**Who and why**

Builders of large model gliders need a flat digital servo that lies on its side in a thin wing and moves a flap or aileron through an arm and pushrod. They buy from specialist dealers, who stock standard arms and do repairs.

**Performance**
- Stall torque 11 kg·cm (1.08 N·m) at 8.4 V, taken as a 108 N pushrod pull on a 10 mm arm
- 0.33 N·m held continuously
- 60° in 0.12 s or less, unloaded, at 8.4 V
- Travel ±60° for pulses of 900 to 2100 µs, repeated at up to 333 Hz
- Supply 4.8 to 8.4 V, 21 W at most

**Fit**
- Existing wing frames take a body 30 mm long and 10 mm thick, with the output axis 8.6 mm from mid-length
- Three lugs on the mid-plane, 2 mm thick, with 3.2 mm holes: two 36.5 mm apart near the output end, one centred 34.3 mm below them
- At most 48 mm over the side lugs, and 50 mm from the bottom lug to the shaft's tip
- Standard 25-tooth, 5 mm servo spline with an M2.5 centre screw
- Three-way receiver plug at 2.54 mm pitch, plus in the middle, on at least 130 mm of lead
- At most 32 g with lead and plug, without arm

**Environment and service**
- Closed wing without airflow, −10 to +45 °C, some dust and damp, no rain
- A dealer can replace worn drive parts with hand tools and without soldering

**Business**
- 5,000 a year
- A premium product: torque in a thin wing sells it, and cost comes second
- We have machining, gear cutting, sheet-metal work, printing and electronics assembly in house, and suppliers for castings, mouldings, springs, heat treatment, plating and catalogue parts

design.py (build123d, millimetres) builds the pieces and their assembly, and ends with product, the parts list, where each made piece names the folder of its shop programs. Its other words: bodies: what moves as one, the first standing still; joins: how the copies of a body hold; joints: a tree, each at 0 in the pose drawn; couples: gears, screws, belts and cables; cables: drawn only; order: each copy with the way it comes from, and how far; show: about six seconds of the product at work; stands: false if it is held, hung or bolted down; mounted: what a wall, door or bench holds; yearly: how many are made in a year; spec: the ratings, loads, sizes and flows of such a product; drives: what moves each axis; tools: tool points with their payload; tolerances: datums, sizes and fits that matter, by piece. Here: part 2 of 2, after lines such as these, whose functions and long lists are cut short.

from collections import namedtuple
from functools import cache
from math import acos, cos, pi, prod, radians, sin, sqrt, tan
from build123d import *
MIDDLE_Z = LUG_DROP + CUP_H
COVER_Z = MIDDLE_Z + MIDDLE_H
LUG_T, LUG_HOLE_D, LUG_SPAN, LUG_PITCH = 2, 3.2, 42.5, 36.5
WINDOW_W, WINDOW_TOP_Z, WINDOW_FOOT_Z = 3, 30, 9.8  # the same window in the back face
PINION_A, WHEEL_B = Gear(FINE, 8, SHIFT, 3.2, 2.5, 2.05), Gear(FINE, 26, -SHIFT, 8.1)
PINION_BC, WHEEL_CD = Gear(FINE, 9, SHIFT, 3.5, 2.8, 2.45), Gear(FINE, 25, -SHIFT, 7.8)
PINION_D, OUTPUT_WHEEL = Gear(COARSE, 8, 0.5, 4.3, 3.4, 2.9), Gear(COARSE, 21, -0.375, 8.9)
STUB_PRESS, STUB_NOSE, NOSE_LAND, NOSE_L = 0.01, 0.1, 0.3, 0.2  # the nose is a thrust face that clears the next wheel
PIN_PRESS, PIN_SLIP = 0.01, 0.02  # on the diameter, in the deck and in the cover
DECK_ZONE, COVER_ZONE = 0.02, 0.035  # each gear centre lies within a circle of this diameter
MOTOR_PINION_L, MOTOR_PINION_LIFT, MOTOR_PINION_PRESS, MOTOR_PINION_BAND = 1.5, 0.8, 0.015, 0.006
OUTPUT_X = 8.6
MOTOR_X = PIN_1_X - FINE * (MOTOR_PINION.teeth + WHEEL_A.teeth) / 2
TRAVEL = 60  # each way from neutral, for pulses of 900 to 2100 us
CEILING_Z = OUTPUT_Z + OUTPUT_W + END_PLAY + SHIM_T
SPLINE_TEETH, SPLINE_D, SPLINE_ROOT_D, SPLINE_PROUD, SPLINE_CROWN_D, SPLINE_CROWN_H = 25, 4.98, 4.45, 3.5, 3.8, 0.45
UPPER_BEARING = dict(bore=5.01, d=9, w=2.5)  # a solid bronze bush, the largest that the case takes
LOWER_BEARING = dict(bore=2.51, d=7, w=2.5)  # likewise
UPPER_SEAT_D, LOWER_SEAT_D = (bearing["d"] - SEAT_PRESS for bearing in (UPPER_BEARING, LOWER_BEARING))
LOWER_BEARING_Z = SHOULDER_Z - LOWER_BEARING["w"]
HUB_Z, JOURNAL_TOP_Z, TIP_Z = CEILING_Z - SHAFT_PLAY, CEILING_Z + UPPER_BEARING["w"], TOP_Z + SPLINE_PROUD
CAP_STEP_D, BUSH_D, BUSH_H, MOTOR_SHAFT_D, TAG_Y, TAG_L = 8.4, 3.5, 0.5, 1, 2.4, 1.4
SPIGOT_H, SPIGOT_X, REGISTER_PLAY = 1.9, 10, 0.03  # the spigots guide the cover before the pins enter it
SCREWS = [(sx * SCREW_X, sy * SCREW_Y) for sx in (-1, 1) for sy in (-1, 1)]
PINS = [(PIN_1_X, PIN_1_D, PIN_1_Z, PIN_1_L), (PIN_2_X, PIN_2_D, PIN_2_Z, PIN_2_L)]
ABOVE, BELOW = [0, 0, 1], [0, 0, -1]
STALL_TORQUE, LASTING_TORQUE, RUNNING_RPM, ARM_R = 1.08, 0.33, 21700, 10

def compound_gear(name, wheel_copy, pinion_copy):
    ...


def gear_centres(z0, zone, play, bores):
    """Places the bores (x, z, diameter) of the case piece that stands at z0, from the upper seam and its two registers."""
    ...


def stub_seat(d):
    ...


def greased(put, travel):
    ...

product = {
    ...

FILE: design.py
    "order": [
        {"put": ["Middle case-1"]},
        {"put": ["Short pin-1", "Long pin-1"], "from": ABOVE, "travel": 7},  # pressed home, over an anvil in the motor bore
        {"group": "motor", "steps": [
            {"put": ["Motor can-1", "Motor brush cap-1", "Motor rotor-1"]},
            {"put": ["Motor pinion-1"], "from": ABOVE, "travel": 3}]},
        {"put": ["@motor"], "from": BELOW, "travel": 14},
        {"put": ["Potentiometer body-1", "Potentiometer shaft-1"], "from": BELOW, "travel": 12},  # its wires are soldered on beforehand
        {"put": ["Sensor screw-1", "Sensor screw-2"], "from": BELOW, "travel": 12},
        {"put": ["Control board-1"], "from": BELOW, "travel": 4},  # lead and sensor wires are soldered to it outside the case, the motor wires after
        {"put": ["Strain relief-1"], "from": BELOW, "travel": 7},  # threaded on the lead before that is soldered to the board
        {"group": "cup", "steps": [
            {"put": ["Cup-1"]},
            {"put": ["Insulator-1"], "path": [[0, -1, 0], [0, 0, 16]]}]},
        {"put": ["@cup"], "from": BELOW, "travel": 17},
        {"put": ["Lower bush-1"], "from": ABOVE, "travel": 7},
        compound_gear("A", "Brass wheel-1", "First pinion-1"),
        greased("@A", 11),
        compound_gear("B", "Second wheel-1", "Short pinion-1"),
        greased("@B", 11),
        compound_gear("C", "Steel wheel-1", "Long pinion-1"),
        greased("@C", 11),
        compound_gear("D", "Last wheel-1", "Last pinion-1"),
        greased("@D", 11),
        {"put": ["Small shim-1", "Shim-1"], "from": ABOVE, "travel": 5},
        greased("Output gear-1", 14),
        {"group": "cover", "steps": [
            {"put": ["Gear cover-1"]},
            {"put": ["Upper bush-1"], "from": BELOW, "travel": 12}]},
        {"put": ["@cover"], "from": ABOVE, "travel": 16},  # guided by the shaft in its bush, then the spigots, then the pins
        {"put": [f"Case screw-{k + 1}" for k in range(len(SCREWS))], "from": ABOVE, "travel": 28},
        {"put": ["Plug-1"], "from": ABOVE, "travel": 5},
    ],
    "show": [
        {"move": {"output": TRAVEL}, "seconds": 1.2},
        {"move": {"output": -TRAVEL}, "seconds": 2},
        {"move": {"output": TRAVEL / 3}, "seconds": 1.4},
        {"move": {"output": -TRAVEL / 3}, "seconds": 0.8},
        {"move": {"output": 0}, "seconds": 0.6},
    ],
    "tolerances": {
        # Only its press fit drives the motor pinion, so its bore is broached and gauged to a close band
        "Motor pinion": {"features": [{"at": [0, 0, MOTOR_PINION_L / 2], "size": [0, MOTOR_PINION_BAND]}]},
        # Seats and bores of the compound gears are gauged, so that no wheel is loose and no hardened one cracks
        **{name: stub_seat(keys.stub_d) for name, keys in (("Brass wheel", PINION_A), ("Second wheel", PINION_BC), ("Steel wheel", PINION_BC), ("Last wheel", PINION_D))},
        **{name: stub_seat(keys.stub_d + STUB_PRESS) for name, keys in (("First pinion", PINION_A), ("Short pinion", PINION_BC), ("Long pinion", PINION_BC), ("Last pinion", PINION_D))},
        # The gear centres of each case piece are finished in one set-up and held to close positions
        "Middle case": gear_centres(MIDDLE_Z, DECK_ZONE, 0, [
            (MOTOR_X, WINDOW_TOP_Z + BUSH_H, BUSH_D), (OUTPUT_X, LOWER_BEARING_Z + LOWER_BEARING["w"] / 2, LOWER_SEAT_D),
            *((x, foot + d / 2, d - PIN_PRESS) for x, d, foot, _ in PINS)]),
        "Gear cover": gear_centres(COVER_Z, COVER_ZONE, REGISTER_PLAY, [
            (OUTPUT_X, CEILING_Z + UPPER_BEARING["w"] / 2, UPPER_SEAT_D),
            *((x, foot + length - d / 2, d + PIN_SLIP) for x, d, foot, length in PINS)]),
    },
    "stands": False,
    "mounted": ["Gear cover-1", "Cup-1"],
    "spec": {"grams": 30.5, "size": [LUG_SPAN, None, TIP_Z], "volts": 8.4, "watts": 21, "mates": [["Output gear-1", "M2.5"]],
             "loads": [{"joint": "output", "newton_metres": STALL_TORQUE},
                       {"on": "Output gear-1", "newtons": STALL_TORQUE * 1000 / ARM_R, "way": [1, 0, 0], "at": [OUTPUT_X, 0, TIP_Z - SPLINE_PROUD / 2]}]},
}
